**Kick-off: indoor guide robot**

Start-up centres, hotels and exhibition halls want a machine that greets visitors, answers questions on a screen and leads them to a room. We will build a self-driving indoor guide robot with a touch screen, without arms or tray. Plan for 300 a year, as a mid-priced product.

**Use**
- Top speed 1 m/s on level floors, with door sills up to 10 mm. Ramps are kept out of its map.
- It runs 8 hours on a charge and recharges itself overnight, within 8 hours.
- It turns on the spot inside a 700 mm circle.
- It hears and speaks to the visitor, and recognises a face.
- The front is wiped with a wet cloth every day.

**Size**
- At most 1,200 mm high, 520 mm wide and 560 mm deep, and at most 60 kg.
- Visitors stand close, so it is no wider than 450 mm at the floor.
- The screen's top edge is below 1,100 mm, for children and wheelchair users.

**Safety**
- It sees a stair edge in time to stop from full speed.
- Touching a person or a wall at floor level stops it.
- A stop button within a bystander's reach stops it whatever the software does.
- It should stand a horizontal push of a fifth of its weight at the top of the screen, after IEC 60950-1.

**Given parts**
- Purchasing has settled the display: a 23.8 inch open-frame touch unit, 24 V, 5 kg, used upright. Its case is 325 x 555 x 30 mm, its lit area 296.5 x 527 mm, its touch glass 315 x 545 mm, and it has VESA 100 fixing holes.

**Making and service**
- We are a small robot builder. We assemble and wire, and outside shops make the parts.
- There is no money for steel moulds the size of the body, and we have no welding bay.
- The battery or a drive wheel must be changeable on site with hand tools, with the screen left in place.

---

**What the corridor asks for**

I plan on 54 kg, or 530 N. Three cases size the machine: braking from 1 m/s, a 10 mm sill, and a push at the top of the screen. The push asks for 0.2 x 530 = 106 N at about 920 mm. The narrow foot works against that last one from the start.

**Six wheels on a narrow foot**

Turning on the spot puts two driven wheels near the middle. The simplest layout adds one caster behind. But braking at 2 m/s² moves the load line forward by 2/9.81 x 272 = 55 mm, taking the centre of mass as 272 mm up. I expect that centre only 34 mm behind the axle, so the robot would nose over. It needs casters at both ends.

Four 75 mm swivel casters stand at 97 mm either side and 172 mm behind the axle, and at 74 mm either side and 106 mm ahead. They swing in 124 mm wells in the base plate. That plate is 15 mm steel, 22 mm off the floor, to keep the weight low. The battery stands low too, 106 mm off the floor.

**Wheels that stay on the floor**

With rigid drive wheels, casters on a sill would lift the tyres and the robot would stand still. So each wheel carrier slides on two 12 mm hardened rods in ball bushings, 9 mm down and 12 mm up. Four springs of 4 N/mm, compressed 12.5 mm, give 200 N. With about 78 N of carriers and wheels, the tyres carry 278 N, about half the weight.

A geared motor in line with the wheel would be cheaper per newton metre. But only 91 mm lies between the centreline and each carrier, which is short for a 100 W motor with gearbox. I use direct-drive hub motors inside 170 mm tyres, rated 4.5 N m with 10 N m peak:

- Braking at 2 m/s² takes 54 x 2 = 108 N, or 4.6 N m a wheel.
- Taking a caster pair up a sill takes about 157 N, or 6.7 N m a wheel.
- Grip at a friction of 0.6 is 278 x 0.6 = 167 N, so the sill is close.

The axle is C45 steel with a 16 mm stub, bored 9 mm for the motor leads. With the whole robot on one wheel, 530 N at 35 mm, where the stub's flat begins, over about 336 mm³ gives 55 MPa, or 136 with a sideways skid; C45 yields near 300. Two 6004 bearings carry the hub. Two M8 set screws bear on the stub's flat from below, so they can be reached without opening the body.

**The skirt is the bumper**

A rubber strip round a fixed skirt would feel only what hits the strip. Instead both skirt halves and their two brackets form one ring on four rubber mounts, about 18 N/mm together. It stands 10 mm proud of the shells in front, 12 mm behind and 4 mm at the flanks. Nine switching edges on the deck close after about 2.5 mm, and the ring can move 9 mm fore and aft. Near an obstacle the robot drives at 0.12 m/s, so it stops within that travel: the mounts take 0.73 J in it, and the robot carries 0.39. Sideways the ring has only 4 mm. The edges at the corners need about 3.7 to 4.3, so one more edge at each flank closes after 2.5.

From 1 m/s the robot needs 350 mm to stop, and would hit someone who steps close in front. Within 1.5 m of a person ahead, and at blind corners marked in its map, the controller therefore holds it to 0.3 m/s. It then stops in about 60 mm, and strikes with an eleventh of the energy. Guiding takes longer. The skirt's blow is still to be measured, and this speed goes down until it is harmless.

**A gap for the scanner**

A scanner behind a window in the skirt would see only a narrow sector. I leave a 19 mm gap between skirt and shells. The scanner looks out at 214 mm height over about 230 degrees, and six slim posts carry the deck above. The gap's floor is blue acrylic and lights up. The front pair of drop sensors looks down through the gap and finds the floor about 550 mm ahead of the casters. Ultrasonic rangers and a depth camera in the skirts watch above and below the scanner's plane.

**A leaning face without slots**

A standing visitor a metre away, eyes at 1.6 m, looks down about 43 degrees at the middle of the screen. An upright screen would be seen that far off square. Leaning it back 30 degrees would take 820 x sin 30 = 410 mm of depth for the panel. At 20 degrees it takes 280 mm and leaves 23 degrees off square.

The face is 2 mm black polycarbonate. One sheet of foam tape bonds it to the shell, the touch glass and the camera's glass, so a wet cloth finds no open joint round the screen. The front shell above the panel has no opening either; even a 3 mm hole there would let water in. Just behind it, the 0.6 mm seam and the four microphone ports do lie open on top. By that measure they leak: before the wiping test, which must cover them, the ports need a membrane and the seam a seal, which the model lacks. The price is that display and front cover come off together.

**Covers and metal for 300 a year**

The shells are nearly 850 mm tall, too large for a steel mould at this volume. Laid-up glass fibre needs no such mould, but much handwork on every piece. I choose 4 mm ABS, vacuum formed and routed. The covers split front from rear at their widest section, with 2.6 degrees of draft, so each leaves a simple mould.

With no welding, the structure is screwed:

- Plates are laser cut: steel of 5, 6 and 15 mm, and a 6 mm aluminium deck. Brackets are 2 and 3 mm steel, laser cut and bent.
- Posts, hubs and axles are turned. Carriers and end blocks are milled, because their bores must line up.
- The upright frame is two sawn 20 x 40 mm aluminium profiles that lean 7 degrees with the seam. Spring pins set the heights of crossbars and display.
- The light cup, microphone duct and camera holder are sintered nylon. The small speaker duct is the one moulded piece.
- Pads, mat and washers are die-cut rubber.

**Power, stop chain and leads**

I plan on a mean of 55 W, driving included. A 24 V, 20 Ah pack would give 480/55 = 8.7 h, and fall short of 8 h below about 92% of its capacity. I take 25 Ah: 600/55 = 10.9 h, and 8 h down to 73%. The pack measures 124 x 200 x 70 mm, which holds six rows of ten cells, 18.5 mm across and 65 mm tall. Seven groups of eight, at 3.2 Ah a cell, fill 56 of those places and give 25.6 Ah. A latching button high on the back opens the stop loop. That cuts drive power, and relays on each motor board short the windings. The sensor board's comparators open the same loop on a pressed edge or a missing floor, without software.

One harness rises through both decks behind the scanner, with two smaller ways at the rear corners. Motor leads hang in loops for the suspension's travel, and the skirts' leads have slack, so they can be plugged in before the skirt is seated.

**Building it and getting back in**

Wheels, caster plates and decks are built as groups and stacked on the base plate from above. Frame, crossbars and electronics follow, then battery, skirts, front cover with display, rear cover and hatch. The battery slides out rearward with the rear skirt off. A wheel needs both skirts and its skirt bracket off; the base plate is cut short at the sides so that the wheel can drop out.

**Check against the brief**

- Size: met, 1,071 x 470 x 504 mm against 1,200 x 520 x 560, and 402 mm wide at the skirt's foot against 450.
- Mass: 54 kg estimated against 60; to be weighed.
- Turning circle: met, about 565 mm against 700.
- Screen's top edge: met, 919 mm against 1,100.
- Speed: met, 112 rpm gives 1 m/s, and 100 W at 4.5 N m is 212 rpm.
- Sill: to be tested. Grip is barely above need, and with both tyres raised 10 mm the front casters just lift off. If it slips, it needs larger casters.
- Running time: to be tested. 55 W gives 10.9 h, but screen, computers, sensors and lights take about 50 W of it. That leaves 5 W to drive, so the mean must be worked out again. From 75 W, or with a pack below about 73% of its capacity, it falls short of 8 h.
- Charging: time met only when switched off, about 7 h at 4 A. Left on, the robot takes 2 A of that, and 25/2 = 12.5 h is over 8: the charger must give 6 A. Finding the dock by itself is to be tested.
- Stair edge: to be tested; I allow 350 mm to stop from 1 m/s, of 550 in view. The shorted windings brake it, so their torque must be worked out first.
- Touch: to be tested, and the skirt's blow at 0.3 m/s must be measured before release. Where nobody is within 1.5 m ahead and no blind corner is marked, the robot still drives at full speed, and someone stepping close in front is hit before it can stop. That stays open: the mounts take 0.7 of its 27 J, so the skirt must be deeper, or the buyer asked for a lower speed.
- Stop button: met by the circuit, and 945 mm up. Nothing holds the robot at rest afterwards, so it suits level floors only.
- Push: missed. Just after backing, the rear casters touch 152 mm behind the axle, so it tips at 530 x 0.118/0.92 = 68 N, against 106. Two casters lift at about a third of that, by estimate. Casters that hold 106 N sideways would need a foot about 540 mm wide.
- Wet wiping: to be tested, once the ports and the seam on top are sealed. Speech and face recognition: to be tested.
- Display fit: met, with 1.5 mm round the glass and VESA 100 holes. Battery change: met, by four screws, two straps and plugs. Wheel change: to be tested, because the plugs of its leads must pass the carrier's 16 mm bore, and be chosen for it. It also takes a jack, as 22 mm under the base plate is too low for the key.
- Tooling and welding limits: met, with vacuum-formed shells and screwed metal. Price: not costed.

**To be done next**

This isn't in the model that follows, and it holds up its release.

Push: fixed feet round the base plate, just clear of a sill and behind the skirt even when it is pushed in, with every line from foot to foot over 106 x 0.92/530 = 0.184 m from the centre of mass. Work out what lean and springs add, then test; it may cost all 450 mm at the floor and a lower screen.

design.py (build123d, millimetres) builds the pieces and their assembly, and ends with product, the parts list, where each made piece names the folder of its shop programs. Its other words: bodies: what moves as one, the first standing still; joins: how the copies of a body hold; joints: a tree, each at 0 in the pose drawn; stops: copies that meet at the end of a range; rolls: how it runs on the floor; springs: their two ends; cables: drawn only; order: each copy with the way it comes from, and how far; show: about six seconds of the product at work; along: threaded on before the wire is fixed; yearly: how many are made in a year; spec: the ratings, loads, sizes and flows of such a product; drives: what moves each axis. Part 1 of 4:

FILE: design.py
"""Indoor guide service robot: a thermoformed capsule with a leaning touch screen, on a sprung six-wheel chassis."""

import functools
import math
from collections import namedtuple

from build123d import *


# ---------------------------------------------------------------- skin
WALL = 4  # formed ABS
DRAFT = 2.6  # of all four covers, at their seam
SEAM_TILT = 7  # the seam of the upper shells leans back
SEAM_GAP = 0.6
PAST_SEAM = 16  # how far a skin runs on behind its seam, as trim
SKIRT_Z, BAND_Z, SHELL_Z = 37, 205, 224  # the skirt's lower edge; the scanner gap's lower and upper lip

# Rows: height, half width at the seam, reach from the seam, fullness (2 is an ellipse). The first and last run past the cut edges.
Skin = namedtuple("Skin", "rows side tilt")
FRONT_SHELL = Skin((
    (190, 231, 213, 2.35), (224, 231, 214, 2.4), (280, 229, 216, 2.65), (345, 226, 228, 3.1), (400, 222, 240, 3.3),
    (480, 217, 255, 3.5), (580, 212, 272, 3.6), (700, 208, 272, 3.6), (800, 204, 245, 3.6), (880, 198, 205, 3.4),
    (940, 187, 167, 3.2), (985, 169, 131, 2.9), (1020, 139, 96, 2.6), (1045, 102, 64, 2.4), (1060, 67, 38, 2.3),
    (1071, 10, 5, 2.25)), -1, SEAM_TILT)
REAR_SHELL = Skin((
    (190, 231, 273, 2.25), (224, 231, 268, 2.25), (280, 229, 259, 2.25), (345, 226, 247, 2.3), (400, 222, 236, 2.3),
    (480, 217, 220, 2.35), (580, 212, 199, 2.4), (700, 208, 174, 2.4), (800, 204, 153, 2.4), (880, 198, 136, 2.4),
    (940, 187, 120, 2.35), (985, 169, 103, 2.3), (1020, 139, 81, 2.3), (1045, 102, 58, 2.25), (1060, 67, 38, 2.25),
    (1071, 10, 5, 2.25)), 1, SEAM_TILT)
# The skirt is the bumper, and meets a wall first: it stands 10 proud of the shells in front, 12 behind and 4 at the flanks.
FRONT_SKIRT = Skin((
    (20, 188, 177, 2.15), (37, 201, 191, 2.15), (60, 213, 204, 2.2), (90, 222, 213, 2.25), (135, 231, 220, 2.3),
    (170, 234, 223, 2.35), (205, 235, 224, 2.4), (222, 235, 224, 2.4)), -1, 0)
REAR_SKIRT = Skin((
    (20, 188, 267, 2.85), (37, 201, 270, 2.8), (60, 213, 273, 2.7), (90, 222, 276, 2.55), (135, 231, 279, 2.4),
    (170, 234, 280, 2.35), (205, 235, 280, 2.35), (222, 235, 280, 2.35)), 1, 0)  # fuller at the foot, round the rear casters

# The panel's plane: x across, y up the screen from its middle, z toward the visitor.
PANEL_TILT = 20
PANEL = Plane((0, -63, 671), (1, 0, 0), (0, -math.cos(math.radians(PANEL_TILT)), math.sin(math.radians(PANEL_TILT))))
PANEL_QUARTER = [(192, 0), (191, 100), (186, 200), (173, 290), (150, 341), (112, 376), (60, 401), (0, 410)]
PANEL_T, PANEL_PLAY, PANEL_BOND = 2, 0.6, 0.5
RECESS = 2
RAMP = 5  # behind the panel's edge the face is formed down over this width, so that the recess has a floor of full thickness
RIM_R = 8
# The seam's plane: x across, y up along the seam from the shells' lower edge, z forward.
SEAM = Plane((0, 0, SHELL_Z), (1, 0, 0), (0, -math.cos(math.radians(SEAM_TILT)), math.sin(math.radians(SEAM_TILT))))


def row_at(rows, share):
    """The row at that share of the way up, on a smooth curve through the given rows."""
    run = [0]
    for low, high in zip(rows, rows[1:]):
        run.append(run[-1] + math.dist(low[:2], high[:2]))
    rates = [[(b - a) / (end - start) for a, b in zip(low, high)] for low, high, start, end in zip(rows, rows[1:], run, run[1:])]
    slopes = [rates[0]]
    for k in range(1, len(rows) - 1):
        weight = (run[k + 1] - run[k]) / (run[k + 1] - run[k - 1])
        slopes.append([a * weight + b * (1 - weight) for a, b in zip(rates[k - 1], rates[k])])
    slopes.append(rates[-1])
    k = min(max(sum(start <= share * run[-1] for start in run) - 1, 0), len(rows) - 2)
    step = run[k + 1] - run[k]
    t = (share * run[-1] - run[k]) / step
    return [(1 + 2 * t) * (1 - t) ** 2 * a + t * (1 - t) ** 2 * step * p + t * t * (3 - 2 * t) * b + t * t * (t - 1) * step * q
            for a, b, p, q in zip(rows[k], rows[k + 1], slopes[k], slopes[k + 1])]


def crown(skin, share):
    """How much of the draft falls upright: none on the flanks, all at the top of the dome."""
    return share ** 8 if skin.tilt else 0


def skin_point(skin, share, turn):
    """A point of the outer skin; turn runs from 0 at the right seam to 180 at the left."""
    z, half, reach, fullness = row_at(skin.rows, share)
    across, out = math.cos(math.radians(turn)), math.sin(math.radians(turn))
    radius = (abs(across) ** fullness + abs(out) ** fullness) ** (-1 / fullness)
    y = reach * radius * out
    lean = y * math.tan(math.radians(DRAFT))
    seam = (z - SHELL_Z) * math.tan(math.radians(skin.tilt))
    return Vector((half - lean) * radius * across, seam + skin.side * y, z - lean * crown(skin, share))


def skin_normal(skin, share, turn):
    point = skin_point(skin, share, turn)
    along, up = skin_point(skin, share, turn + 0.01) - point, skin_point(skin, share + 0.0001, turn) - point
    return along.normalized().cross(up.normalized()).normalized() * skin.side


def bisect(rising, low, high):
    for _ in range(30):
        middle = (low + high) / 2
        low, high = (low, middle) if rising(middle) > 0 else (middle, high)
    return low


def on_skin(skin, x, z):
    """The plane that touches the skin at that place: its x is level, its z points out."""
    share = bisect(lambda s: row_at(skin.rows, s)[0] - z, 0, 1)
    turn = bisect(lambda t: x - skin_point(skin, share, t).X, 0, 180)
    normal = skin_normal(skin, share, turn)
    return Plane(skin_point(skin, share, turn), Vector(0, 0, 1).cross(normal), normal)


@functools.cache
def skin_body(skin, depth=0):
    """The half body that lies that deep under the skin, lofted through level sections."""
    levels, spots = (48 if skin.tilt else 14), 28
    sections = []
    for level in range(levels + 1):
        places = [(level / levels, 180 * k / spots) for k in range(spots + 1)]
        points = [skin_point(skin, *place) - skin_normal(skin, *place) * depth for place in places]
        flare = PAST_SEAM * math.tan(math.radians(DRAFT))
        rise = flare * crown(skin, level / levels)
        if level in (0, levels):
            points = [Vector(p.X, p.Y, points[0].Z - rise * abs(p.Y - points[0].Y) / PAST_SEAM) for p in points]
        corners = [points[-1], points[-1] + (-flare, -skin.side * PAST_SEAM, rise), points[0] + (flare, -skin.side * PAST_SEAM, rise), points[0]]
        sections.append(Wire([Edge.make_spline(points, parameters=list(range(spots + 1))), *map(Edge.make_line, corners, corners[1:])]))
    return Solid.make_loft(sections)


def panel_outline(grow=0):
    """The panel's edge, moved out by grow."""
    half = PANEL_QUARTER + [(-x, y) for x, y in PANEL_QUARTER[-2::-1]]
    edge = Edge.make_spline([Vector(p) for p in half + [(x, -y) for x, y in half[-2:0:-1]]], periodic=True)
    points = [edge.position_at(k / 64) + edge.tangent_at(k / 64).cross(Vector(0, 0, 1)) * grow for k in range(64)]
    return Wire([Edge.make_spline(points, periodic=True, parameters=list(range(65)))])


def front_body(depth=0):
    """The front half with its flat face and rounded rim."""
    flat = PANEL.offset(-depth)
    body = skin_body(FRONT_SHELL, depth).split(flat, keep=Keep.BOTTOM)
    return body.fillet(RIM_R - depth, body.faces().filter_by(flat).sort_by(SortBy.AREA)[-1].edges())


def cover(skin, outside, inside, low, high=None):
    """The wall between two bodies, trimmed at its seam and at its level edges."""
    seam = SEAM if skin.tilt else Plane.XZ
    cuts = [(seam.offset(-skin.side * SEAM_GAP / 2), Keep.TOP if skin.side < 0 else Keep.BOTTOM), (Plane.XY.offset(low), Keep.TOP)]
    cuts += [(Plane.XY.offset(high), Keep.BOTTOM)] if high else []
    walls, ends = [], []
    for body in (outside, inside):
        for plane, keep in cuts:
            body = body.split(plane, keep=keep)
        flats = body.faces().filter_by(GeomType.PLANE)
        ends.append([min(flats, key=lambda face: abs(plane.to_local_coords(face.center()).Z)) for plane, _ in cuts])
        walls += [face for face in body.faces() if face not in ends[-1]]
    rims = [rim for outer, inner in zip(*ends) for rim in (outer - inner).faces()]
    return Solid(Shell(walls + rims)).fix()


# ---------------------------------------------------------------- what the skin shows
SCREEN = (296.5, 527)
SCREEN_PLAY = 1  # round the lit area, in the panel's window
GLASS, GLASS_R, GLASS_PLAY = (315, 545), 3, 1.5  # the touch glass runs on under the panel, and is sealed to it all round
SMILE_TOP, SMILE_BOTTOM = (-156, 193), (-222, 166)  # the crescent's arcs: centre up the panel, radius
SMILE_TIP_R, SMILE_FLANGE, SMILE_PLAY = 5.5, 5, 0.5
SMILE_DEPTH, SMILE_SLOPE, SMILE_WALL = 10, 12, 2
SMILE_LED_R, SMILE_LED_ANGLE, SHELF_W, SHELF_DEPTH = 202, 66, 10, 8  # the LED strip's shelf behind the cup
EYE_Z, EYE_D, EYE_SINK = 256, 10, 15  # clear of the face's rounded rim, so that the eye's shoulder lies on an even wall
RANGER, RANGER_X, RANGER_Z = (38, 20), 153, 142
RANGER_HOLE, RANGER_SEAT = (34, 16), 2.2  # behind the bezel
LENS_PAD, LENS_PAD_Y, LENS_Z = (67, 25), -221.5, 184
LENS_X, LENS_D = (-21, 2, 21), 11
FACE_LENS_UP, FACE_LENS_D = 344, 8
FACE_GLASS, FACE_GLASS_HOLE = (16, 1), 18  # it shuts the panel's hole from behind

# ---------------------------------------------------------------- the back
HATCH, HATCH_R, HATCH_UP, HATCH_BACK, HATCH_GAP = (200, 340), 25, 270, 130, 0.8
HATCH_LAP, HATCH_FRAME_T, INSERT_HOLE = 14, 4, 5
FRAME_OUTLINE, FRAME_OPENING = (HATCH[0] + 2 * HATCH_LAP, HATCH[1] + 2 * HATCH_LAP, HATCH_LAP), (172, 282, 12)
HATCH_SCREW_X, HATCH_SCREW_Z = 70, (312, 628)
VENT_W, VENT_PITCH = 6, 13
STOP_Z, STOP_HOLE = 945, 22.5  # IEC 60947-5-1 panel hole
SOCKET_X, SOCKET_Z, SOCKET_HOLE = 70, 152, 19.5
REAR_EYE_Z, BOND = 115, 0.2
MIC_Z, MIC_PORT_D, MIC_DEPTH, MIC_GASKET, MIC_SEAT = 1068, 3, 11.5, (10, 1.5), (10.6, 1)  # the microphones lie that deep under the dome
INSERT_3 = (4, 4, 5)  # across, long, depth of its hole
DUCT_WALL, DUCT_DRAFT, DUCT_DEEP, DUCT_ROUND = 2.5, 2, 60, 1
SPEAKER_GASKET, SPEAKER_GASKET_R, SPEAKER_GAP, CONE_D = (64, 58, 5), 6, 3.3, 48

# ---------------------------------------------------------------- chassis
CLEAR = {3: 3.4, 4: 4.5, 5: 5.5, 6: 6.6}  # ISO 273 clearance holes
SINK = {4: 9.4, 6: 13.6}  # countersinks for ISO 10642 heads
EDGE, TAP_ROOM = 0.5, 3  # lead-in chamfers; drilled depth under a blind thread
CLINCH_HOLE, STANDOFF_HOLE, STANDOFF_L = 5.4, 4.2, 16
PLATE_T, BAY_T, SHEET_T, GUSSET_T = 5, 6, 2, 3
# The base plate is thick, to keep the centre of mass low. It is cut short at the sides, so that a wheel comes off its carrier and drops out.
# Nothing but the wheels comes within 18 of the floor, and its nose and tail lie over 20 behind the skirt's foot.
BASE_Z, BASE_T, BASE_ENDS, BASE_R, BASE_W = 22, 15, (-168, 240), 177, 242
BASE_TOP = BASE_Z + BASE_T
CASTER_H, CASTER_D, CASTER_TRAIL, CASTER_HOLES, CASTER_WELL = 94, 75, 20, 46, 124  # 157 N of thrust takes a pair up a 10 mm sill
REAR_CASTER, FRONT_CASTER = (97, 172), (74, 106)  # as far out as the wheels can swing inside the skirt
CASTER_TOP = CASTER_H + BAY_T
BAY_EDGES, BAY_HALF, BAY_WING = (78, 58), 115, [(126, 91), (140, 91), (140, 120)]  # inner edges: rear, front
BAY_ENDS = [(130, 204), (55, 243)], [(108, 158), (55, 176)]
POST_D, POST_THREAD, GAP_THREAD = 14, 16, 14
CORNER_POST, FRONT_POST, SPACERS = (126, 102), (0, -163), [(0, 204), (0, -140)]
DECK_Z, DECK_T, DECK, DECK_Y, DECK_FRONT, WHEEL_ARCH = 184, 6, (444, 400), 22, -180, (52, 44, 6)
DECK_TOP = DECK_Z + DECK_T
UPPER_Z, UPPER_DECK, UPPER_Y = 230, (462, 436), 26
UPPER_TOP = UPPER_Z + PLATE_T
SPACER_L, DECK_POST_L, GAP_POST_L = CASTER_H - BASE_TOP, DECK_Z - CASTER_TOP, UPPER_Z - DECK_TOP
GAP_POSTS = [(side * x, y) for x, y in ((160, -36), (160, 72), (62, 168)) for side in (1, -1)]
HARNESS, HARNESS_D, GROMMET_WALL = (0, -58), 56, 2
REAR_WAYS, REAR_WAY_D = [(122, 138), (-122, 138)], 30  # through both decks, for the leads of the battery and the rear skirt
BATTERY, BATTERY_Y = (124, 200, 70), 64  # the pack slides out rearward, with the rear skirt off
BATTERY_FRONT, BATTERY_REAR, BATTERY_SOCKET = BATTERY_Y - BATTERY[1] / 2, BATTERY_Y + BATTERY[1] / 2, (-51, 30)  # across, up its rear face
TRAY_H, TRAY_STOP, TRAY_SCREWS = 24, 30, [(x, y) for x in (-45, 45) for y in (92, 140)]
MAT, MAT_R, MAT_T, MAT_HOLE = (BATTERY[0] - 4, BATTERY[1] - 8), 5, 4, 12
STRAP_X, STRAP_W, STRAP_T, STRAP_SLOT = 30, 20, 1.5, (24, 6)
# The drop sensors look outward and down. The front pair finds the floor 550 ahead of the casters, through the scanner gap: from 1 m/s the
# robot stops in 350. The rear pair finds it 280 behind, through the skirt: it backs at 0.3 m/s, and stops in 60.
DROP_D, DROP_L, DROP_TILT, DROP_NOSE, DROP_UP, DROP_NUT = 12, 42, 25, 10, 13, (17, 4)
DROP_BRACKET, DROP_SCREW = (40, 22, 24), (14, -13)  # width, foot, flange
FRONT_DROP, REAR_DROP = (66, -122, 14), (99, 211, 20)  # the bracket's bend, and how far it is turned outward
DROP_SLOT, DROP_SLOT_AT, DROP_WINDOW_D, DROP_WINDOW_AT = (26, 10), 44, 14, 33
# The two skirts and their brackets are one ring, which floats on four rubber mounts under the deck: 18 N a mm, any way in plan.
STROKE, SIDE_STROKE = 9, 4
MOUNT, MOUNT_D, MOUNT_L, MOUNT_STUD, MOUNT_THREAD = (158, 98), 20, 25, 10, 7
BUFFER, BUFFER_GRIP, BUFFER_WALL, BUFFER_PLAY, LOBE = (30, 14), 8, 2, 1.5, (36, 40)  # long, out from the deck's edge
FRONT_BUFFER_X, REAR_BUFFER_X = (150, 80, -80, -150), (-150, 0, 150)
FLANK_BUFFER_X = 232.5  # on the skin, some 30 off the seam; each chain starts at a flank, with its end resistor
DOCK, DOCK_Y, DOCK_R, DOCK_SCREW = (104, 44, 25), 224, 4, (43, 234)
DOCK_OPENING = (DOCK[0] + 2 * (SIDE_STROKE + 2), DOCK[2] + 6, DOCK_R + 1.5)
CONTACT_X, CONTACT_D, CONTACT_HOLE, CONTACT_HEAD, CONTACT_THREAD = 22, 7.8, 8, (18, 3), 9
CONTACT_KNURL, CONTACT_PROUD, TERMINAL_T, SPRING_WASHER_T = (8.1, 12), 1, 1, 0.5
CONTACT_L = DOCK[1] + CONTACT_PROUD
DEPTH_CAMERA, CAMERA_SUNK, LENS_SUNK, DEPTH_HOLES = (64, 22, 20), 6, 2.2, 45
HOLDER_WALL, HOLDER_PLAY, HOLDER_FOOT = 3, 0.4, (96, 8)  # over both feet; their backs behind the lenses' seat
SCANNER_Y, SCANNER_D, SCANNER_HOLES = -150, 50, (62, 36)
SCANNER_WINDOW = (74, 56, 6)  # in both plates over it: it lifts out with the front shell off
LIGHT_T, LIGHT_PLAY, LIGHT_STANDOFF_L, DIFFUSER_T, DIFFUSER_H = 3, 1, 14, 3, 26
LIGHT_TOP = DECK_Z + LIGHT_STANDOFF_L + LIGHT_T
LIP_T, LIP_INSET, LIP_LAP = 2, 0.5, 2  # the band's lower lip, on the skirts' upper edge: how far inside the skin it starts, and how far it laps the light plate
SKIRT_TOP = BAND_Z - LIP_T - BOND
LIGHT_POSTS = [(side * x, y) for x, y in ((72, -140), (182, 44), (98, 196)) for side in (1, -1)]
REAR_ARC, FRONT_ARC = (36, 203, 233), (252, 357, 60)  # the diffusers: centre's y, inner radius, angle
BAND_LED_Y, BAND_LED_R, BAND_LED_ANGLE, LED_W, LED_T = 4, 205, 350, 8, 2  # under the upper deck, shining down on the light plate and the diffusers

# ---------------------------------------------------------------- drive
TRACK, TYRE_D, TYRE_W = 306, 170, 45
AXLE_Z = TYRE_D / 2
ROD_X, ROD_Y, ROD_D, ROD_L = 106, 32, 12, DECK_Z - BASE_TOP
ROD_SEAT, GUIDE_BORE, GUIDE_D = ROD_D + 0.02, ROD_D + 0.2, 22
BLOCK, BLOCK_R, BLOCK_SCREW_Y = (28, 88, 8), 4, 12
CARRIER, CARRIER_R, CARRIER_UNDER, ROD_PASS = (30, 94, 60), 6, 28, 13  # it reaches that far under the axle
BUSH_D, BUSH_L, BUSH_PLAY, BUSH_BOND = 21, 57, 0.04, 0.04  # LM12LUU; the pair is bonded in on a gauge of two rods
WASHER_D, WASHER_BORE, WASHER_T = 22, 12.3, 3
SPRING_D, SPRING_WIRE, SPRING_COILS, SPRING_FREE = 28, 2.5, 6, 69.5  # 4 N/mm, 50 N each as fitted: about half the weight is on the drive wheels
SEAT_T = 2
CARRIER_FOOT = AXLE_Z - CARRIER_UNDER
CARRIER_TOP = CARRIER_FOOT + CARRIER[2]
DROOP, BUMP = CARRIER_FOOT - BASE_TOP - BLOCK[2] - WASHER_T, 12
SPRING_L = DECK_Z - BLOCK[2] - SEAT_T - CARRIER_TOP
SLEEVE_L = SPRING_L + SEAT_T - WASHER_T - BUMP
SET_SCREW_X, SET_SCREW_L, KEY_HOLE = 7, 20, 6  # they are turned from below, through base plate and end block
# Along the wheel's axis, outward from the tyre's middle.
BEARING_BORE, BEARING_D, BEARING_W, BEARING_LIP = 20, 42, 12, 34  # 6004
BEARING_SEAT = BEARING_D - 0.02  # N7: the outer rings turn under the load
BEARING_SLIP = 0.012  # g6: the inner rings stand still, and slide under the wave washer's load
INNER_BEARING, OUTER_BEARING, WAVE_T = -26, 16, 1
STUB_D, STUB_END, STUB_SHOULDER, STUB_FLAT = 16, -64, -32, 7
FLAT_END = STUB_SHOULDER - 3
PILOT_D, PILOT_END, PILOT_ROOM = 19.8, 40, 22  # it enters the outer bearing before the magnets reach the stator
COLLAR_D, LEAD_BORE, LEAD_BORE_END = 26, 9, -2
LEAD_WINDOW, WINDOW_R, WINDOW_AT, WINDOW_FLOOR = (12, 10), 3.5, (INNER_BEARING + BEARING_W) / 2, 1
KEY, KEY_DEPTH, KEY_AT = (6, 14), 3.5, 8  # DIN 6885 A 6 x 6 x 14
STATOR_D, STATOR_FROM, STATOR_L, AIR_GAP = 113, -11, 20, 0.5
ROTOR_D, ROTOR_FROM, ROTOR_L = 128, -13, 24
RIM_D, FLANGE_D, HUB_FACE, HUB_NOSE = 144, 149, 26, 44
COVER_FACE, SPIGOT_L, BOSS_D = -28, 3, 52
HUB_SCREWS, HUB_SCREW_R, HUB_THREAD = 6, 68, 9

# ---------------------------------------------------------------- frame; heights run up the seam
MAST_X, MAST_BACK, MAST_TOP = 80, 46, 790
PROFILE, CORE_D, CORE_THREAD = (20, 40), 4.2, 10
SLOT = [(3.1, 0), (3.1, 1.8), (5.5, 1.8), (5.5, 3.2), (2.4, 6.5)]  # half of a 6 mm T-slot: across, deep
MAST_FRONT, MAST_REAR, MAST_SIDE = MAST_BACK - PROFILE[1] / 2, MAST_BACK + PROFILE[1] / 2, MAST_X + PROFILE[0] / 2
MAST_SLOTS = (MAST_BACK - PROFILE[0] / 2, MAST_BACK + PROFILE[0] / 2)
MAST_FOOT_Y = (UPPER_TOP - SHELL_Z) * math.tan(math.radians(SEAM_TILT)) + MAST_BACK / math.cos(math.radians(SEAM_TILT))
MAST_FOOT = SEAM.to_local_coords(Vector(0, MAST_FOOT_Y, UPPER_TOP)).Y
GUSSET_Y, GUSSET_FOOT, GUSSET_UP, GUSSET_TOP = (0, 110), 32, (52, 90), 102
GUSSET_SCREWS = [(MAST_SIDE + 21, y) for y in (12, 98)]
CROSSBAR_UP, CROSSBAR_LIP, CROSSBAR_SCREW, CROSSBAR_PIN = (136, 360, 690), 32, 14, 24
PIN_D, PIN_L, PIN_PROUD, PIN_SLOT = 4, 18, 4, (7, 4.2)  # spring pins in the posts set the heights of the crossbars and the display
TAB_W, TAB_L, TAB_SCREW, TAB_TAPERS = 44, 24, 14, dict(zip(CROSSBAR_UP, (3, 3, 8)))
PAD, PAD_R, PAD_T, PAD_SQUEEZE, PAD_HOLES, PAD_BORE = (42, 16), 3, 3, 0.3, 26, 5
PAD_SCREWS = [(-PAD_HOLES / 2, 0), (PAD_HOLES / 2, 0)]
PROP_W, PROP_X = 110, 30  # the lower crossbar's arm, and its two pads behind the face between screen and crescent
SKIRT_TAB_Z, SKIRT_TAB_TAPER, SKIRT_BRACKET_T = (140, 116), 9, 3
SKIRT_BRACKET_Z = DECK_Z - MOUNT_L - SKIRT_BRACKET_T
SKIRT_SPINE_X, SKIRT_ARM_Y, SKIRT_ARM_X = 187, (80, 116), 188  # it reaches round the tyre: its inner edge; an arm's edges and outer corner
DISPLAY, DISPLAY_HUMP, DISPLAY_FRONT, VESA = (325, 555, 16), (220, 380, 14), -7, 100  # VESA MIS-D 100, M4
DISPLAY_BACK = DISPLAY_FRONT - DISPLAY[2] - DISPLAY_HUMP[2]
BRACKET_H, BRACKET_UP, BRACKET_PIN_UP = 130, (410, 500), 455
ELECTRONICS, ELECTRONICS_T, ELECTRONICS_UP, ELECTRONICS_SCREWS = (178, 606), 3, 365, (85, 570)
SENSOR_BOARD_UP, NAV_UP, MEDIA_UP, LEAD_HOLE_UP, FAN_UP, SPEAKER_UP = 145, 250, 385, 468, 535, 622
NAV, MEDIA, COMPUTER_HOLES, EAR_T = (130, 90, 42), (130, 90, 30), (110, 104), 2
FAN, FAN_T, FAN_HOLES, GUARD_T, LEAD_HOLE_D = 80, 25, 71.5, 3, 30
INTAKE_W, INTAKE_PITCH, INTAKE_L = 8, 11, (44, 64, 74, 76, 74, 64, 44)  # slots that keep fingers out of the fan
SPEAKER_X, SPEAKER, SPEAKER_HOLES = 46, (66, 56, 34), 70
HEAD_FRONT, HEAD_TAB, HEAD_SHOULDER, CAMERA_HOLES = 6, (44, 40), 46, 22

# ---------------------------------------------------------------- boards; plugs from each board's middle
BOARD_T, BOARD_R, BOARD_HOLE, PLUG_H = 1.6, 3, 3.2, 12
BAY_X, BAY_Y, BAY_Z, POWER_Y = 56, -110, CASTER_H + STANDOFF_L, 154
MOTOR_BOARD, MOTOR_HOLES = (88, 96), [(x, y) for x in (-40, 40) for y in (-44, 44)]
POWER_BOARD, POWER_HOLES = (200, 84), [(x, y) for x in (-96, -16, 16, 96) for y in (-38, 38)]
SENSOR_BOARD, SENSOR_HOLES = (140, 80), [(x, y) for x in (-66, 66) for y in (-36, 36)]
MIC_BOARD, MIC_HOLES = (70, 24), [(-18, 0), (18, 0)]
MOTOR_PLUGS = {"supply": (-27, 29), "phases": (1, 43), "brake": (-24, 43), "encoder": (14, -42), "bus in": (-26, -42), "bus out": (-11, -42)}
POWER_PLUGS = {"battery": (-32, -31), "left drive": (-60, -34), "right drive": (-80, -34), "dock": (-83, 34), "socket": (-68, 34),
               "status": (-51, 35), "switch": (-34, 32), "stop": (0, 35), "left brake": (42, 21), "right brake": (28, 21), "display": (0, -36),
               "media": (32, -36), "navigation": (38, 35), "sensors": (58, 35), "scanner": (80, 35), "chassis": (82, -34)}
SENSOR_PLUGS = {"status": (-53, -34), "supply": (-36, -34), "bus": (-19, -34), "rangers": (-3, -34), "drop 1": (13, -34), "drop 2": (26, -34),
                "drop 3": (39, -34), "drop 4": (52, -34), "buffers": (-54, 34), "band": (-39, 34), "smile": (-28, 34), "fan": (-17, 34),
                "host": (-4, 34), "rear rangers": (10, 34), "eye": (24, 34), "stop": (37, 34), "rear eye": (50, 34)}
MIC_PLUG, MIC_X, SOUND_HOLE = (0, 0), (-27, -9, 9, 27), 0.5

FLANKS = [Rot(0, 0, 0), Rot(0, 0, 180)]  # left and right; also rear and front


def grid(across, along):
    return [(x * across / 2, y * along / 2) for x in (-1, 1) for y in (-1, 1)]


def facing(point, way):
    """A place whose z points that way."""
    return Plane(point, z_dir=way).location


def on_seam(x, up, back):
    return SEAM.from_local_coords((x, up, -back))


def behind(up, back=0):
    """A plane across the frame, seen from the rear."""
    return Plane(on_seam(0, up, back), (-1, 0, 0), -SEAM.z_dir)


def holes(points, diameter):
    """Round openings in the sketch in hand."""
    add([Pos(*point) * Face(Wire.make_circle(diameter / 2)) for point in points], mode=Mode.SUBTRACT)


def bore(place, diameter, depth, sink=0, above=3):
    """A hole along the place's -z in the piece in hand, countersunk if asked."""
    mouth = [(sink / 2 + above, above), (diameter / 2, (diameter - sink) / 2)] if sink else [(diameter / 2, above)]
    section = Face(Wire.make_polygon([(r, 0, z) for r, z in [(0, above), *mouth, (diameter / 2, -depth), (0, -depth)]]))
    add(place * Solid.revolve(section, 360, Axis.Z), mode=Mode.SUBTRACT)


def skin_bore(place, diameter, sink):
    """A countersunk hole through a cover; its cone is a spline."""
    depth = (sink - diameter) / 2
    cone = Solid.make_cone(diameter / 2 - 0.5, sink / 2 + 2, depth + 2.5, Plane.XY.offset(-depth - 0.5))
    add(place * cone.transform_geometry(Matrix()), mode=Mode.SUBTRACT)
    bore(place, diameter, 2 * WALL)


def drill_point(diameter):
    return diameter / 2 / math.tan(math.radians(59))


def tapped(place, size, core, thread):
    """A blind tapped hole along the place's -z: the thread at its major diameter, then the tap drill and its point."""
    depth = thread + TAP_ROOM
    outline = [(0, 0), (size / 2, 0), (size / 2, -thread), (core / 2, -thread), (core / 2, -depth), (0, -depth - drill_point(core))]
    add(place * Solid.revolve(Face(Wire.make_polygon([(r, 0, z) for r, z in outline])), 360, Axis.Z), mode=Mode.SUBTRACT)


def after_bend(start, angle, thickness):
    """The plane of a flange's inner face. start lies on the sheet's inner face: x along the bend, y off the edge, z into the fold."""
    fold = start.location * Pos(0, 0, thickness) * Rot(angle, 0, 0) * Pos(0, 0, -thickness)
    return Plane(fold)


def bend(start, width, angle, thickness):
    """Adds a bend of one thickness inside radius to the piece in hand, and gives the plane of its flange."""
    edge = Face(Wire.make_polygon([(-width / 2, 0, 0), (width / 2, 0, 0), (width / 2, 0, -thickness), (-width / 2, 0, -thickness)]))
    add(start.location * Solid.revolve(edge, angle, Axis((0, 0, thickness), (1, 0, 0))))
    return after_bend(start, angle, thickness)


def turned(outline):
    """A round piece about z from its half section (radius, z)."""
    with BuildPart() as piece:
        with BuildSketch(Plane.XZ):
            Polygon(*outline, align=None)
        revolve(axis=Axis.Z)
    return piece.part


def ring(inner, outer, length, start=0):
    return turned([(inner / 2, start), (outer / 2, start), (outer / 2, start + length), (inner / 2, start + length)])


# ---------------------------------------------------------------- where the covers are fastened
def flank_x(skin, z):
    """Half the body's width at a cover screw, beside the seam."""
    share = bisect(lambda s: row_at(skin.rows, s)[0] - z, 0, 1)
    seam = skin_point(skin, share, 0).Y
    return skin_point(skin, share, bisect(lambda t: abs(skin_point(skin, share, t).Y - seam) - PAD_HOLES / 2, 0, 90)).X


def tab_x(front, rear, z):
    """Where a tab's outer face lies, under the cover and its squeezed pad."""
    return round((flank_x(front, z) + flank_x(rear, z)) / 2 - WALL - PAD_T + PAD_SQUEEZE, 1)


def crossbar_tab(up):
    """The start of the bend at a crossbar's +x end; the bar's underside is z = 0 and its tabs hang down."""
    start = Plane((0, 0, 0), (0, 1, 0), (0, 0, -1))
    screw = after_bend(start, 90 - TAB_TAPERS[up], SHEET_T).from_local_coords((0, TAB_SCREW, -SHEET_T))
    return Plane((tab_x(FRONT_SHELL, REAR_SHELL, on_seam(0, up + screw.Z, 0).Z) - screw.X, 0, 0), start.x_dir, start.z_dir)


def skirt_tab():
    """The start of the bend of a skirt bracket; its web's underside is z = 0."""
    start = Plane((0, 0, 0), (0, 1, 0), (0, 0, -1))
    screw = after_bend(start, 90 + SKIRT_TAB_TAPER, SKIRT_BRACKET_T).from_local_coords((0, SKIRT_TAB_DOWN[0], -SKIRT_BRACKET_T))
    return Plane((tab_x(FRONT_SKIRT, REAR_SKIRT, SKIRT_BRACKET_Z + screw.Z) - screw.X, 0, 0), start.x_dir, start.z_dir)


def prop_tab():
    """The start of the bend at the end of the lower crossbar's arm; its lip lies behind the front shell's face, with squeezed pads between."""
    start = Plane((0, 0, 0), (1, 0, 0), (0, 0, -1))
    lip = CROSSBARS[0] * pad_place(after_bend(start, FACE_ANGLE, SHEET_T), TAB_SCREW)
    short = FACE_BACK - PAD_T + PAD_SQUEEZE - PANEL.to_local_coords(lip.position).Z
    return Plane((0, -round(short / math.sin(math.radians(FACE_ANGLE)), 1), 0), start.x_dir, start.z_dir)


def pad_place(flange, down, thickness=SHEET_T):
    """On the tab's outer face, with z pointing out."""
    return flange.location * Pos(0, down, -thickness) * Rot(0, 180, 0)


def cover_screws(pads, skin):
    """The heads of one cover's screws: in line with the pads' holes, level with the skin."""
    heads = []
    for pad in pads:
        hole = max((pad * Pos(x, 0, 0) for x in (-PAD_HOLES / 2, PAD_HOLES / 2)), key=lambda place: skin.side * place.position.Y)
        heads.append(hole * Pos(0, 0, round(flank_x(skin, hole.position.Z) - abs(hole.position.X), 1)))
    return heads


def buffer_place(skin, x):
    """In plan: x along the edge of a lobe of the deck, y out toward the skirt."""
    touch = on_skin(skin, x, DECK_Z + DECK_T / 2)
    out = touch.x_dir.cross(Vector(0, 0, 1))
    edge = touch.origin - out * (WALL + BUFFER_PLAY + BUFFER[1])
    return Plane((edge.X, edge.Y, 0), -touch.x_dir, (0, 0, 1)).location


FACE_BACK, FACE_ANGLE = -RECESS - WALL, 90 - PANEL_TILT + SEAM_TILT  # the shell behind the panel; a bend that brings a flange parallel to it
SKIRT_TAB_DOWN = [SKIRT_BRACKET_Z - SKIRT_BRACKET_T - z for z in SKIRT_TAB_Z]
CROSSBARS = [Pos(on_seam(0, up, 0)) * Rot(-SEAM_TILT, 0, 0) for up in CROSSBAR_UP]
SHELL_PADS = [bar * flank * pad_place(after_bend(crossbar_tab(up), 90 - TAB_TAPERS[up], SHEET_T), TAB_SCREW)
              for bar, up in zip(CROSSBARS, CROSSBAR_UP) for flank in FLANKS]
SKIRT_PADS = [flank * Pos(0, 0, SKIRT_BRACKET_Z) * pad_place(after_bend(skirt_tab(), 90 + SKIRT_TAB_TAPER, SKIRT_BRACKET_T), down, SKIRT_BRACKET_T)
              for flank in FLANKS for down in SKIRT_TAB_DOWN]
PROP_PADS = [CROSSBARS[0] * pad_place(after_bend(prop_tab(), FACE_ANGLE, SHEET_T), TAB_SCREW) * Pos(side * PROP_X, 0) for side in (1, -1)]
HATCH_PLANE = behind(HATCH_UP, HATCH_BACK)
HATCH_SCREWS = [on_skin(REAR_SHELL, side * HATCH_SCREW_X, z).location for z in HATCH_SCREW_Z for side in (1, -1)]
FRONT_RANGERS = [on_skin(FRONT_SKIRT, x, RANGER_Z) for x in (RANGER_X, 0, -RANGER_X)]
REAR_RANGERS = [on_skin(REAR_SKIRT, x, RANGER_Z) for x in (RANGER_X, 0, -RANGER_X)]
LENS_FACE = Plane((0, LENS_PAD_Y, LENS_Z), (1, 0, 0), (0, -1, 0))
DOCK_FACE = Plane((0, DOCK_Y + DOCK[1], CASTER_H - DOCK[2] / 2), (-1, 0, 0), (0, 1, 0))
EYE = on_skin(FRONT_SHELL, 0, EYE_Z).location
REAR_EYE = on_skin(REAR_SKIRT, 0, REAR_EYE_Z).location  # it follows the dock's beacon while the robot backs in
FACE_GLASS_AT = PANEL.location * Pos(0, FACE_LENS_UP, -RECESS)
MIC_PLANE = on_skin(REAR_SHELL, 0, MIC_Z).location
MIC_PORTS = [MIC_PLANE * Pos(x, 0) for x in MIC_X]
# The drop brackets, left and right: the front pair, then the rear. A sensor's z runs from its nose to its tail.
DROP_BEND = Plane.XY.offset(SHEET_T)
DROP_BRACKETS = [Pos(side * FRONT_DROP[0], FRONT_DROP[1], UPPER_TOP) * Rot(0, 0, 180 + side * FRONT_DROP[2]) for side in (1, -1)]
DROP_BRACKETS += [Pos(side * REAR_DROP[0], REAR_DROP[1], CASTER_TOP) * Rot(0, 0, -side * REAR_DROP[2]) for side in (1, -1)]
DROP_SENSORS = [bracket * after_bend(DROP_BEND, 90 - DROP_TILT, SHEET_T).location * Pos(0, DROP_UP, -DROP_NOSE) for bracket in DROP_BRACKETS]
DROP_WINDOWS = [sensor * Pos(0, 0, -DROP_WINDOW_AT) * Rot(180, 0, 0) for sensor in DROP_SENSORS[2:]]
BUFFERS = [buffer_place(FRONT_SKIRT, x) for x in FRONT_BUFFER_X] + [buffer_place(REAR_SKIRT, x) for x in REAR_BUFFER_X]
BUFFERS += [buffer_place(FRONT_SKIRT, FLANK_BUFFER_X), buffer_place(REAR_SKIRT, -FLANK_BUFFER_X)]  # for a push from the side
STOP = on_skin(REAR_SHELL, 0, STOP_Z).location
SWITCH, SOCKET = (on_skin(REAR_SKIRT, side * SOCKET_X, SOCKET_Z).location for side in (1, -1))
# Vents: x, height up the seam, length.
SHELL_VENTS = [(0, FAN_UP + k * VENT_PITCH, 90) for k in range(-2, 3)]
SHELL_VENTS += [(side * SPEAKER_X, SPEAKER_UP + k * VENT_PITCH, 56) for side in (1, -1) for k in range(-1, 2)]
HATCH_VENTS = [(0, k * VENT_PITCH - 130, 90) for k in range(5)]  # from the hatch's middle
HATCH_HOLES = [HATCH_PLANE.location.inverse() * head for head in HATCH_SCREWS]
REACH = 300  # of a cut from the seam out through the rear shell


# ---------------------------------------------------------------- covers
def recess_floor():
    """What the face gains on its inside, where it is formed down behind the panel."""
    with BuildPart() as floor:
        loft([PANEL.offset(0.5 - WALL) * Face(panel_outline()), PANEL.offset(FACE_BACK) * Face(panel_outline(-RAMP))], ruled=True)
    return floor.part


def glass_opening():
    with BuildSketch() as opening:
        RectangleRounded(GLASS[0] + 2 * GLASS_PLAY, GLASS[1] + 2 * GLASS_PLAY, GLASS_R + GLASS_PLAY)
    return opening.sketch


def make_front_shell():
    """Its face backs the whole panel, but for the touch glass, the crescent and the camera."""
    with BuildPart() as shell:
        add(cover(FRONT_SHELL, front_body(), front_body(WALL), SHELL_Z))
        add(recess_floor())
        with BuildSketch(PANEL.offset(-RECESS)):
            add(Face(panel_outline(PANEL_PLAY)))
        extrude(amount=WALL, mode=Mode.SUBTRACT)
        with BuildSketch(PANEL):
            add(glass_opening())
            add(smile(SMILE_PLAY))
        extrude(amount=-2 * WALL, mode=Mode.SUBTRACT)
        skin_bore(EYE, EYE_D, EYE_SINK)
        bore(FACE_GLASS_AT, FACE_GLASS_HOLE, 2 * WALL)
        for head in cover_screws(SHELL_PADS, FRONT_SHELL):
            skin_bore(head, CLEAR[4], SINK[4])
    return shell.part


def hatch_outline(grow=0):
    with BuildSketch() as outline:
        RectangleRounded(HATCH[0] + 2 * grow, HATCH[1] + 2 * grow, HATCH_R + grow)
    return outline.sketch


def vent_slots(vents):
    with BuildSketch() as slots:
        for x, up, length in vents:
            with Locations((x, up)):
                SlotOverall(length, VENT_W)
    return slots.sketch


def make_rear_shell():
    with BuildPart() as shell:
        add(cover(REAR_SHELL, skin_body(REAR_SHELL), skin_body(REAR_SHELL, WALL), SHELL_Z))
        extrude(HATCH_PLANE * hatch_outline(), amount=REACH, mode=Mode.SUBTRACT)
        extrude(behind(0) * vent_slots(SHELL_VENTS), amount=REACH, mode=Mode.SUBTRACT)
        bore(STOP, STOP_HOLE, 2 * WALL)
        for port in MIC_PORTS:
            bore(port, MIC_PORT_D, 2 * WALL)
        for head in cover_screws(SHELL_PADS, REAR_SHELL):
            skin_bore(head, CLEAR[4], SINK[4])
    return shell.part


def under_hatch(depth):
    """The rear body, that deep under its skin, as the hatch's plane sees it."""
    return HATCH_PLANE.location.inverse() * skin_body(REAR_SHELL, depth)


def make_hatch():
    with BuildPart() as hatch:
        extrude(hatch_outline(-HATCH_GAP), amount=REACH)
        add(under_hatch(0), mode=Mode.INTERSECT)
        add(under_hatch(WALL), mode=Mode.SUBTRACT)
        extrude(vent_slots(HATCH_VENTS), amount=REACH, mode=Mode.SUBTRACT)
        for head in HATCH_HOLES:
            skin_bore(head, CLEAR[4], SINK[4])
    return hatch.part


def make_hatch_frame():
    """Bonded behind the opening's edge; the hatch lies on its inner half and is screwed to its four heat-set inserts."""
    with BuildPart() as frame:
        with BuildSketch():
            RectangleRounded(*FRAME_OUTLINE)
            RectangleRounded(*FRAME_OPENING, mode=Mode.SUBTRACT)
        extrude(amount=REACH)
        add(under_hatch(WALL + BOND), mode=Mode.INTERSECT)
        add(under_hatch(WALL + BOND + HATCH_FRAME_T), mode=Mode.SUBTRACT)
        for head in HATCH_HOLES:
            bore(head, INSERT_HOLE, 3 * WALL)
    return frame.part


def make_microphone_duct():
    """Bonded under the dome. Each microphone hears through a bore of its own, sealed to the board by a foam ring."""
    with BuildPart() as duct:
        with BuildSketch(Plane.XY.offset(-MIC_DEPTH)):
            RectangleRounded(*MIC_BOARD, BOARD_R)
            holes([(x, 0) for x in MIC_X], MIC_PORT_D)
        extrude(amount=MIC_DEPTH)
        add(MIC_PLANE.inverse() * skin_body(REAR_SHELL, WALL + BOND), mode=Mode.INTERSECT)
        for x in MIC_X:
            bore(Pos(x, 0, -MIC_DEPTH) * Rot(180, 0, 0), *MIC_SEAT)
        for x, y in MIC_HOLES:
            bore(Pos(x, y, -MIC_DEPTH) * Rot(180, 0, 0), INSERT_3[0], INSERT_3[2])
    return duct.part


def make_microphone_gasket():
    return ring(MIC_PORT_D, *MIC_GASKET)


DUCT_PLANE = behind(SPEAKER_UP, MAST_REAR + ELECTRONICS_T + SPEAKER[2] + SPEAKER_GAP)
CONES = [(-SPEAKER_X, 0), (SPEAKER_X, 0)]


def duct_block(inset):
    """The duct's outside, or its hollow, with the mould's draft."""
    with BuildPart() as block:
        with BuildSketch(Plane.XY.offset(inset)):
            RectangleRounded(2 * (SPEAKER_X - inset) + SPEAKER[0], SPEAKER_GASKET[1] - 2 * inset, SPEAKER_GASKET_R - inset)
        extrude(amount=DUCT_DEEP, taper=-DUCT_DRAFT)
        fillet(block.edges().group_by(Axis.Z)[0], DUCT_ROUND)
    return block.part


def inside_rear_shell():
    return DUCT_PLANE.location.inverse() * skin_body(REAR_SHELL, WALL + BOND)


def make_speaker_duct():
    """Bonded in the rear shell: it leads the speakers' sound to their vents, and keeps it out of the body."""
    with BuildPart() as duct:
        add(duct_block(0))
        add(duct_block(DUCT_WALL), mode=Mode.SUBTRACT)
        for x, y in CONES:
            bore(Pos(x, y, DUCT_WALL), CONE_D, DUCT_WALL)
        add(inside_rear_shell(), mode=Mode.INTERSECT)
    return duct.part


def make_speaker_gasket():
    with BuildPart() as gasket:
        with BuildSketch():
            RectangleRounded(*SPEAKER_GASKET[:2], SPEAKER_GASKET_R)
            holes([(0, 0)], CONE_D)
        extrude(amount=SPEAKER_GASKET[2])
    return gasket.part


def skirt_half(skin, rangers):
    with BuildPart() as skirt:
        add(cover(skin, skin_body(skin), skin_body(skin, WALL), SKIRT_Z, SKIRT_TOP))
        with BuildSketch(*[plane.offset(-RANGER_SEAT) for plane in rangers]):
            SlotOverall(*RANGER)
        extrude(amount=WALL, mode=Mode.SUBTRACT)
        with BuildSketch(*rangers):
            SlotOverall(*RANGER_HOLE)
        extrude(amount=3 * WALL, both=True, mode=Mode.SUBTRACT)
        for head in cover_screws(SKIRT_PADS, skin):
            skin_bore(head, CLEAR[4], SINK[4])
    return skirt.part


def make_front_skirt():
    with BuildPart() as skirt:
        add(skirt_half(FRONT_SKIRT, FRONT_RANGERS))
        with BuildSketch(LENS_FACE):
            SlotOverall(*LENS_PAD)
        extrude(amount=WALL, mode=Mode.SUBTRACT)
        for x in LENS_X:
            bore(LENS_FACE.location * Pos(x, 0), LENS_D, 2 * WALL)
    return skirt.part


def make_rear_skirt():
    with BuildPart() as skirt:
        add(skirt_half(REAR_SKIRT, REAR_RANGERS))
        with BuildSketch(DOCK_FACE):
            RectangleRounded(*DOCK_OPENING)
        extrude(amount=20, both=True, mode=Mode.SUBTRACT)
        for place in (SWITCH, SOCKET):
            bore(place, SOCKET_HOLE, 2 * WALL)
        skin_bore(REAR_EYE, EYE_D, EYE_SINK)
        for window in DROP_WINDOWS:
            bore(window, DROP_WINDOW_D, 4 * WALL)
    return skirt.part


def smile(grow=0, lift=0):
    """The crescent, moved out by grow, with its lower arc lifted."""
    with BuildSketch() as crescent:
        with Locations((0, SMILE_BOTTOM[0] + lift)):
            Circle(SMILE_BOTTOM[1] + grow)
        with Locations((0, SMILE_TOP[0])):
            Circle(SMILE_TOP[1] - grow, mode=Mode.SUBTRACT)
        fillet(crescent.vertices(), SMILE_TIP_R + grow)
    return crescent.sketch


def panel_sketch(inset=0):
    """The panel's shape, drawn in from all its edges."""
    with BuildSketch() as panel:
        add(Face(panel_outline(-inset)))
        RectangleRounded(*[size + 2 * (SCREEN_PLAY + inset) for size in SCREEN], 2 + inset, mode=Mode.SUBTRACT)
        add(smile(inset), mode=Mode.SUBTRACT)
        holes([(0, FACE_LENS_UP)], FACE_LENS_D + 2 * inset)
    return panel.sketch


def make_front_panel():
    with BuildPart() as panel:
        extrude(panel_sketch(), amount=PANEL_T)
    return panel.part


def make_panel_tape():
    """One sheet of closed-cell foam tape: it bonds the panel to the shell's face and to both glasses, and seals every opening."""
    with BuildPart() as tape:
        extrude(panel_sketch(SMILE_PLAY), amount=PANEL_BOND)
    return tape.part


def make_crescent():
    """A translucent cup behind the face's smile, with a sloping lower wall. The LED strip lies on a shelf behind it, and shines forward."""
    rib, back = SMILE_LED_R - SHELF_W / 2, -SMILE_DEPTH - SMILE_WALL
    shelf = back - SHELF_DEPTH
    with BuildPart() as cup:
        extrude(smile(SMILE_FLANGE), amount=-SMILE_WALL)
        loft([smile(SMILE_WALL + 1), Pos(0, 0, back) * smile(SMILE_WALL, SMILE_SLOPE)], ruled=True)
        loft([smile(), Pos(0, 0, -SMILE_DEPTH) * smile(0, SMILE_SLOPE)], ruled=True, mode=Mode.SUBTRACT)
        with BuildSketch(Plane(Pos(0, SMILE_TOP[0]) * Rot(0, 0, -91 - SMILE_LED_ANGLE / 2) * Plane.XZ.location)):
            Polygon((rib, back), (rib - SMILE_WALL, back), (rib - SMILE_WALL, shelf - SMILE_WALL), (rib + SHELF_W, shelf - SMILE_WALL),
                    (rib + SHELF_W, shelf), (rib, shelf), align=None)
        revolve(axis=Axis((0, SMILE_TOP[0], 0), (0, 0, 1)), revolution_arc=SMILE_LED_ANGLE + 2)
    return cup.part


def make_cover_pad():
    with BuildPart() as pad:
        with BuildSketch():
            RectangleRounded(*PAD, PAD_R)
            holes(PAD_SCREWS, PAD_BORE)
        extrude(amount=PAD_T)
    return pad.part


# ---------------------------------------------------------------- chassis
CORNER_POSTS = [(flip * x, flip * CORNER_POST[1]) for flip in (1, -1) for x in (CORNER_POST[0], -CORNER_POST[0])]
POSTS = CORNER_POSTS + [FRONT_POST]
RODS = [(flip * ROD_X, flip * y) for flip in (1, -1) for y in (-ROD_Y, ROD_Y)]
BLOCK_SCREWS = [(flip * ROD_X, flip * y) for flip in (1, -1) for y in (-BLOCK_SCREW_Y, BLOCK_SCREW_Y)]
MAT_HOLES = [(x, y - BATTERY_Y) for x, y in TRAY_SCREWS]
DROP_HOLES = [(side * DROP_SCREW[0], DROP_SCREW[1]) for side in (1, -1)]
DROP_SCREWS = [tuple((bracket * Pos(*point)).position)[:2] for bracket in DROP_BRACKETS for point in DROP_HOLES]

SET_SCREWS = [(flip * (ROD_X + x), 0) for flip in (1, -1) for x in (-SET_SCREW_X, SET_SCREW_X)]
BASE_HOLES = {6: SPACERS + RODS + SET_SCREWS, 5: BLOCK_SCREWS}
CASTERS = [(flip * side * x, flip * y) for flip, (x, y) in ((1, REAR_CASTER), (-1, FRONT_CASTER)) for side in (1, -1)]
CASTER_SCREWS = [(x + across, y + along) for x, y in CASTERS for across, along in grid(CASTER_HOLES, CASTER_HOLES)]
DOCK_SCREWS = [(side * DOCK_SCREW[0], DOCK_SCREW[1]) for side in (1, -1)]
DOCK_BORES = [facing((x, DOCK[2] / 2, y - DOCK_Y - DOCK[1]), (0, 1, 0)) for x, y in DOCK_SCREWS]
BAY_STANDOFFS = [(side * BAY_X + x, BAY_Y + y) for side in (1, -1) for x, y in MOTOR_HOLES]
POWER_STANDOFFS = [(x, POWER_Y + y) for x, y in POWER_HOLES]
SCANNER_SCREWS = [(x, SCANNER_Y + y) for x, y in grid(*SCANNER_HOLES)]
MOUNTS = [(flip * MOUNT[0], y) for flip in (1, -1) for y in (-MOUNT[1], MOUNT[1])]
MAST_SCREWS = [(side * x, y) for side in (1, -1) for x, y in GUSSET_SCREWS]
DEPTH_SCREWS = [(-DEPTH_HOLES / 2, 0), (DEPTH_HOLES / 2, 0)]
CAMERA_BACK = -CAMERA_SUNK - DEPTH_CAMERA[2]


def base_outline():
    with BuildSketch() as outline:
        with Locations((0, sum(BASE_ENDS) / 2)):
            SlotOverall(BASE_ENDS[1] - BASE_ENDS[0], 2 * BASE_R, rotation=90)
        Rectangle(BASE_W, 4 * BASE_R, mode=Mode.INTERSECT)
        holes(CASTERS, CASTER_WELL)
        fillet([corner for corner in outline.vertices() if abs(corner.X) > CASTER_WELL / 4], 3)
    return outline.sketch


def make_base_plate():
    """Its edge is chamfered all round on both faces, for the hand that reaches under the skirt and for the paint."""
    with BuildPart() as plate:
        extrude(base_outline(), amount=BASE_T)
        chamfer(plate.faces().filter_by(Plane.XY).edges(), EDGE)
        with BuildSketch():
            for size, points in BASE_HOLES.items():
                with Locations(*points):
                    Circle(CLEAR[size] / 2)
        extrude(amount=BASE_T, mode=Mode.SUBTRACT)
    return plate.part


def in_bay(side, points):
    """Those of the points that lie in the rear bay (1) or the front one (-1)."""
    return [(x, y) for x, y in points if side * y > 0]


def bay_floor(side):
    """Two casters are under it. It carries the deck on two corner posts, and its outer edge is tied to the base plate by a spacer."""
    with BuildSketch() as floor:
        half = [(BAY_HALF, BAY_EDGES[side < 0]), *BAY_WING, *BAY_ENDS[side < 0]]
        Polygon(*[(side * x, side * y) for x, y in half + [(-x, y) for x, y in reversed(half)]], align=None)
        fillet(floor.vertices(), 5)
        holes(in_bay(side, POSTS + SPACERS), CLEAR[6])
        holes(in_bay(side, CASTER_SCREWS), 5)
    return floor.sketch


def make_rear_caster_plate():
    with BuildPart() as plate:
        with BuildSketch():
            add(bay_floor(1))
            with Locations(*[(side * STRAP_X, BATTERY_REAR + STRAP_SLOT[1] / 2 - 0.5) for side in (1, -1)]):
                RectangleRounded(*STRAP_SLOT, 1, mode=Mode.SUBTRACT)
            holes(DOCK_SCREWS + TRAY_SCREWS, 5)
            holes(in_bay(1, DROP_SCREWS), 4)
        extrude(amount=BAY_T)
    return plate.part


def make_front_caster_plate():
    with BuildPart() as plate:
        with BuildSketch():
            add(bay_floor(-1))
            holes(BAY_STANDOFFS, STANDOFF_HOLE)
        extrude(amount=BAY_T)
    return plate.part


def make_deck():
    with BuildPart() as deck:
        with BuildSketch():
            with Locations((0, DECK_Y)):
                SlotOverall(*DECK, rotation=90)
            with Locations((0, DECK_FRONT)):
                Rectangle(DECK[1], 50, align=(Align.CENTER, Align.MAX), mode=Mode.SUBTRACT)
            with Locations(*BUFFERS):
                RectangleRounded(*LOBE, 2, align=(Align.CENTER, Align.MAX))
            with Locations((TRACK / 2, 0), (-TRACK / 2, 0)):
                RectangleRounded(*WHEEL_ARCH, mode=Mode.SUBTRACT)
            holes([HARNESS], HARNESS_D)
            holes(REAR_WAYS, REAR_WAY_D)
            holes(POSTS + RODS + GAP_POSTS, CLEAR[6])
            holes(BLOCK_SCREWS, CLEAR[5])
            holes(MOUNTS, 6)
            holes(SCANNER_SCREWS, 3)
            holes(LIGHT_POSTS, STANDOFF_HOLE)
        extrude(amount=DECK_T)
        bore(Pos(*FRONT_POST, DECK_T), CLEAR[6], DECK_T, SINK[6])  # under the scanner
    return deck.part


def make_upper_deck():
    with BuildPart() as deck:
        with BuildSketch():
            with Locations((0, UPPER_Y)):
                SlotOverall(*UPPER_DECK, rotation=90)
            with Locations((0, SCANNER_Y)):
                RectangleRounded(*SCANNER_WINDOW, mode=Mode.SUBTRACT)
            with Locations(*[Pos(0, 0, -UPPER_TOP) * bracket * Pos(0, DROP_SLOT_AT) for bracket in DROP_BRACKETS[:2]]):
                SlotOverall(*DROP_SLOT, rotation=90, mode=Mode.SUBTRACT)
            holes([HARNESS], HARNESS_D)
            holes(REAR_WAYS, REAR_WAY_D)
            holes(GAP_POSTS, CLEAR[6])
            holes(MAST_SCREWS, 5)
            holes(in_bay(-1, DROP_SCREWS), 4)
            holes(POWER_STANDOFFS, STANDOFF_HOLE)
        extrude(amount=PLATE_T)
    return deck.part


def post_blank(diameter, length):
    with BuildPart() as post:
        Cylinder(diameter / 2, length, align=(Align.CENTER, Align.CENTER, Align.MIN))
        chamfer(post.edges().filter_by(GeomType.CIRCLE), EDGE)
    return post.part


def tapped_post(diameter, length, thread):
    with BuildPart() as post:
        add(post_blank(diameter, length))
        for end in (Pos(0, 0, length), Rot(180, 0, 0)):
            tapped(end, 6, 5, thread)
    return post.part


def make_spacer():
    return tapped_post(POST_D, SPACER_L, POST_THREAD)


def make_deck_post():
    return tapped_post(POST_D, DECK_POST_L, POST_THREAD)


def make_gap_post():
    return tapped_post(POST_D, GAP_POST_L, GAP_THREAD)


def make_battery_tray():
    """A channel that is open at the rear; the straps draw the pack against the stop at its front."""
    width, length, front = BATTERY[0] + 2 - 2 * SHEET_T, BATTERY[1] - SHEET_T, SHEET_T - BATTERY[1] / 2
    edges = [(Pos(side * width / 2, SHEET_T / 2) * Rot(0, 0, -side * 90), length) for side in (1, -1)] + [(Pos(0, front) * Rot(0, 0, 180), TRAY_STOP)]
    with BuildPart() as tray:
        with BuildSketch():
            with Locations((0, SHEET_T / 2)):
                Rectangle(width, length)
            with Locations((-TRAY_STOP / 2 - 1.5, front), (TRAY_STOP / 2 + 1.5, front)):
                SlotOverall(8, 3, rotation=90, mode=Mode.SUBTRACT)
            holes(MAT_HOLES, CLEAR[5])
        extrude(amount=SHEET_T)
        for edge, run in edges:
            with BuildSketch(bend(Plane(edge * Pos(0, 0, SHEET_T)), run, 90, SHEET_T)) as wall:
                Rectangle(run, TRAY_H, align=(Align.CENTER, Align.MIN))
                fillet(wall.vertices().group_by(Axis.Y)[-1], 5)
            extrude(amount=-SHEET_T)
    return tray.part


def make_battery_mat():
    with BuildPart() as mat:
        with BuildSketch():
            RectangleRounded(*MAT, MAT_R)
            holes(MAT_HOLES, MAT_HOLE)
        extrude(amount=MAT_T)
    return mat.part


def make_drop_bracket():
    """Its flange leans outward, so that the sensor in it looks down at the floor."""
    width, foot, flange = DROP_BRACKET
    with BuildPart() as bracket:
        with BuildSketch() as web:
            Rectangle(width, foot, align=(Align.CENTER, Align.MAX))
            fillet(web.vertices().group_by(Axis.Y)[0], 3)
            holes(DROP_HOLES, CLEAR[4])
        extrude(amount=SHEET_T)
        with BuildSketch(bend(DROP_BEND, width, 90 - DROP_TILT, SHEET_T)) as tab:
            Rectangle(width, flange, align=(Align.CENTER, Align.MIN))
            fillet(tab.vertices().group_by(Axis.Y)[-1], 8)
            holes([(0, DROP_UP)], DROP_D + 0.3)
        extrude(amount=-SHEET_T)
    return bracket.part


def make_contact_block():
    """Its face is z = 0; it insulates the two dock contacts."""
    with BuildPart() as block:
        with BuildSketch():
            RectangleRounded(DOCK[0], DOCK[2], DOCK_R)
            holes([(-CONTACT_X, 0), (CONTACT_X, 0)], CONTACT_HOLE)
        extrude(amount=-DOCK[1])
        for place in DOCK_BORES:
            bore(place, CLEAR[5], DOCK[2])
    return block.part


def contact_outline():
    """From the shank's end, which stands proud of the block so that the terminal is clamped on brass. The knurl holds it, and keeps it from turning."""
    head_r, head_t, shank, knurl = CONTACT_HEAD[0] / 2, CONTACT_HEAD[1], CONTACT_D / 2, CONTACT_KNURL[0] / 2
    return [(shank - 0.3, -CONTACT_L), (shank, 0.3 - CONTACT_L), (shank, -CONTACT_KNURL[1] - EDGE), (knurl, -CONTACT_KNURL[1]), (knurl, 0),
            (head_r, 0), (head_r, head_t - 1), (head_r - 1, head_t)]
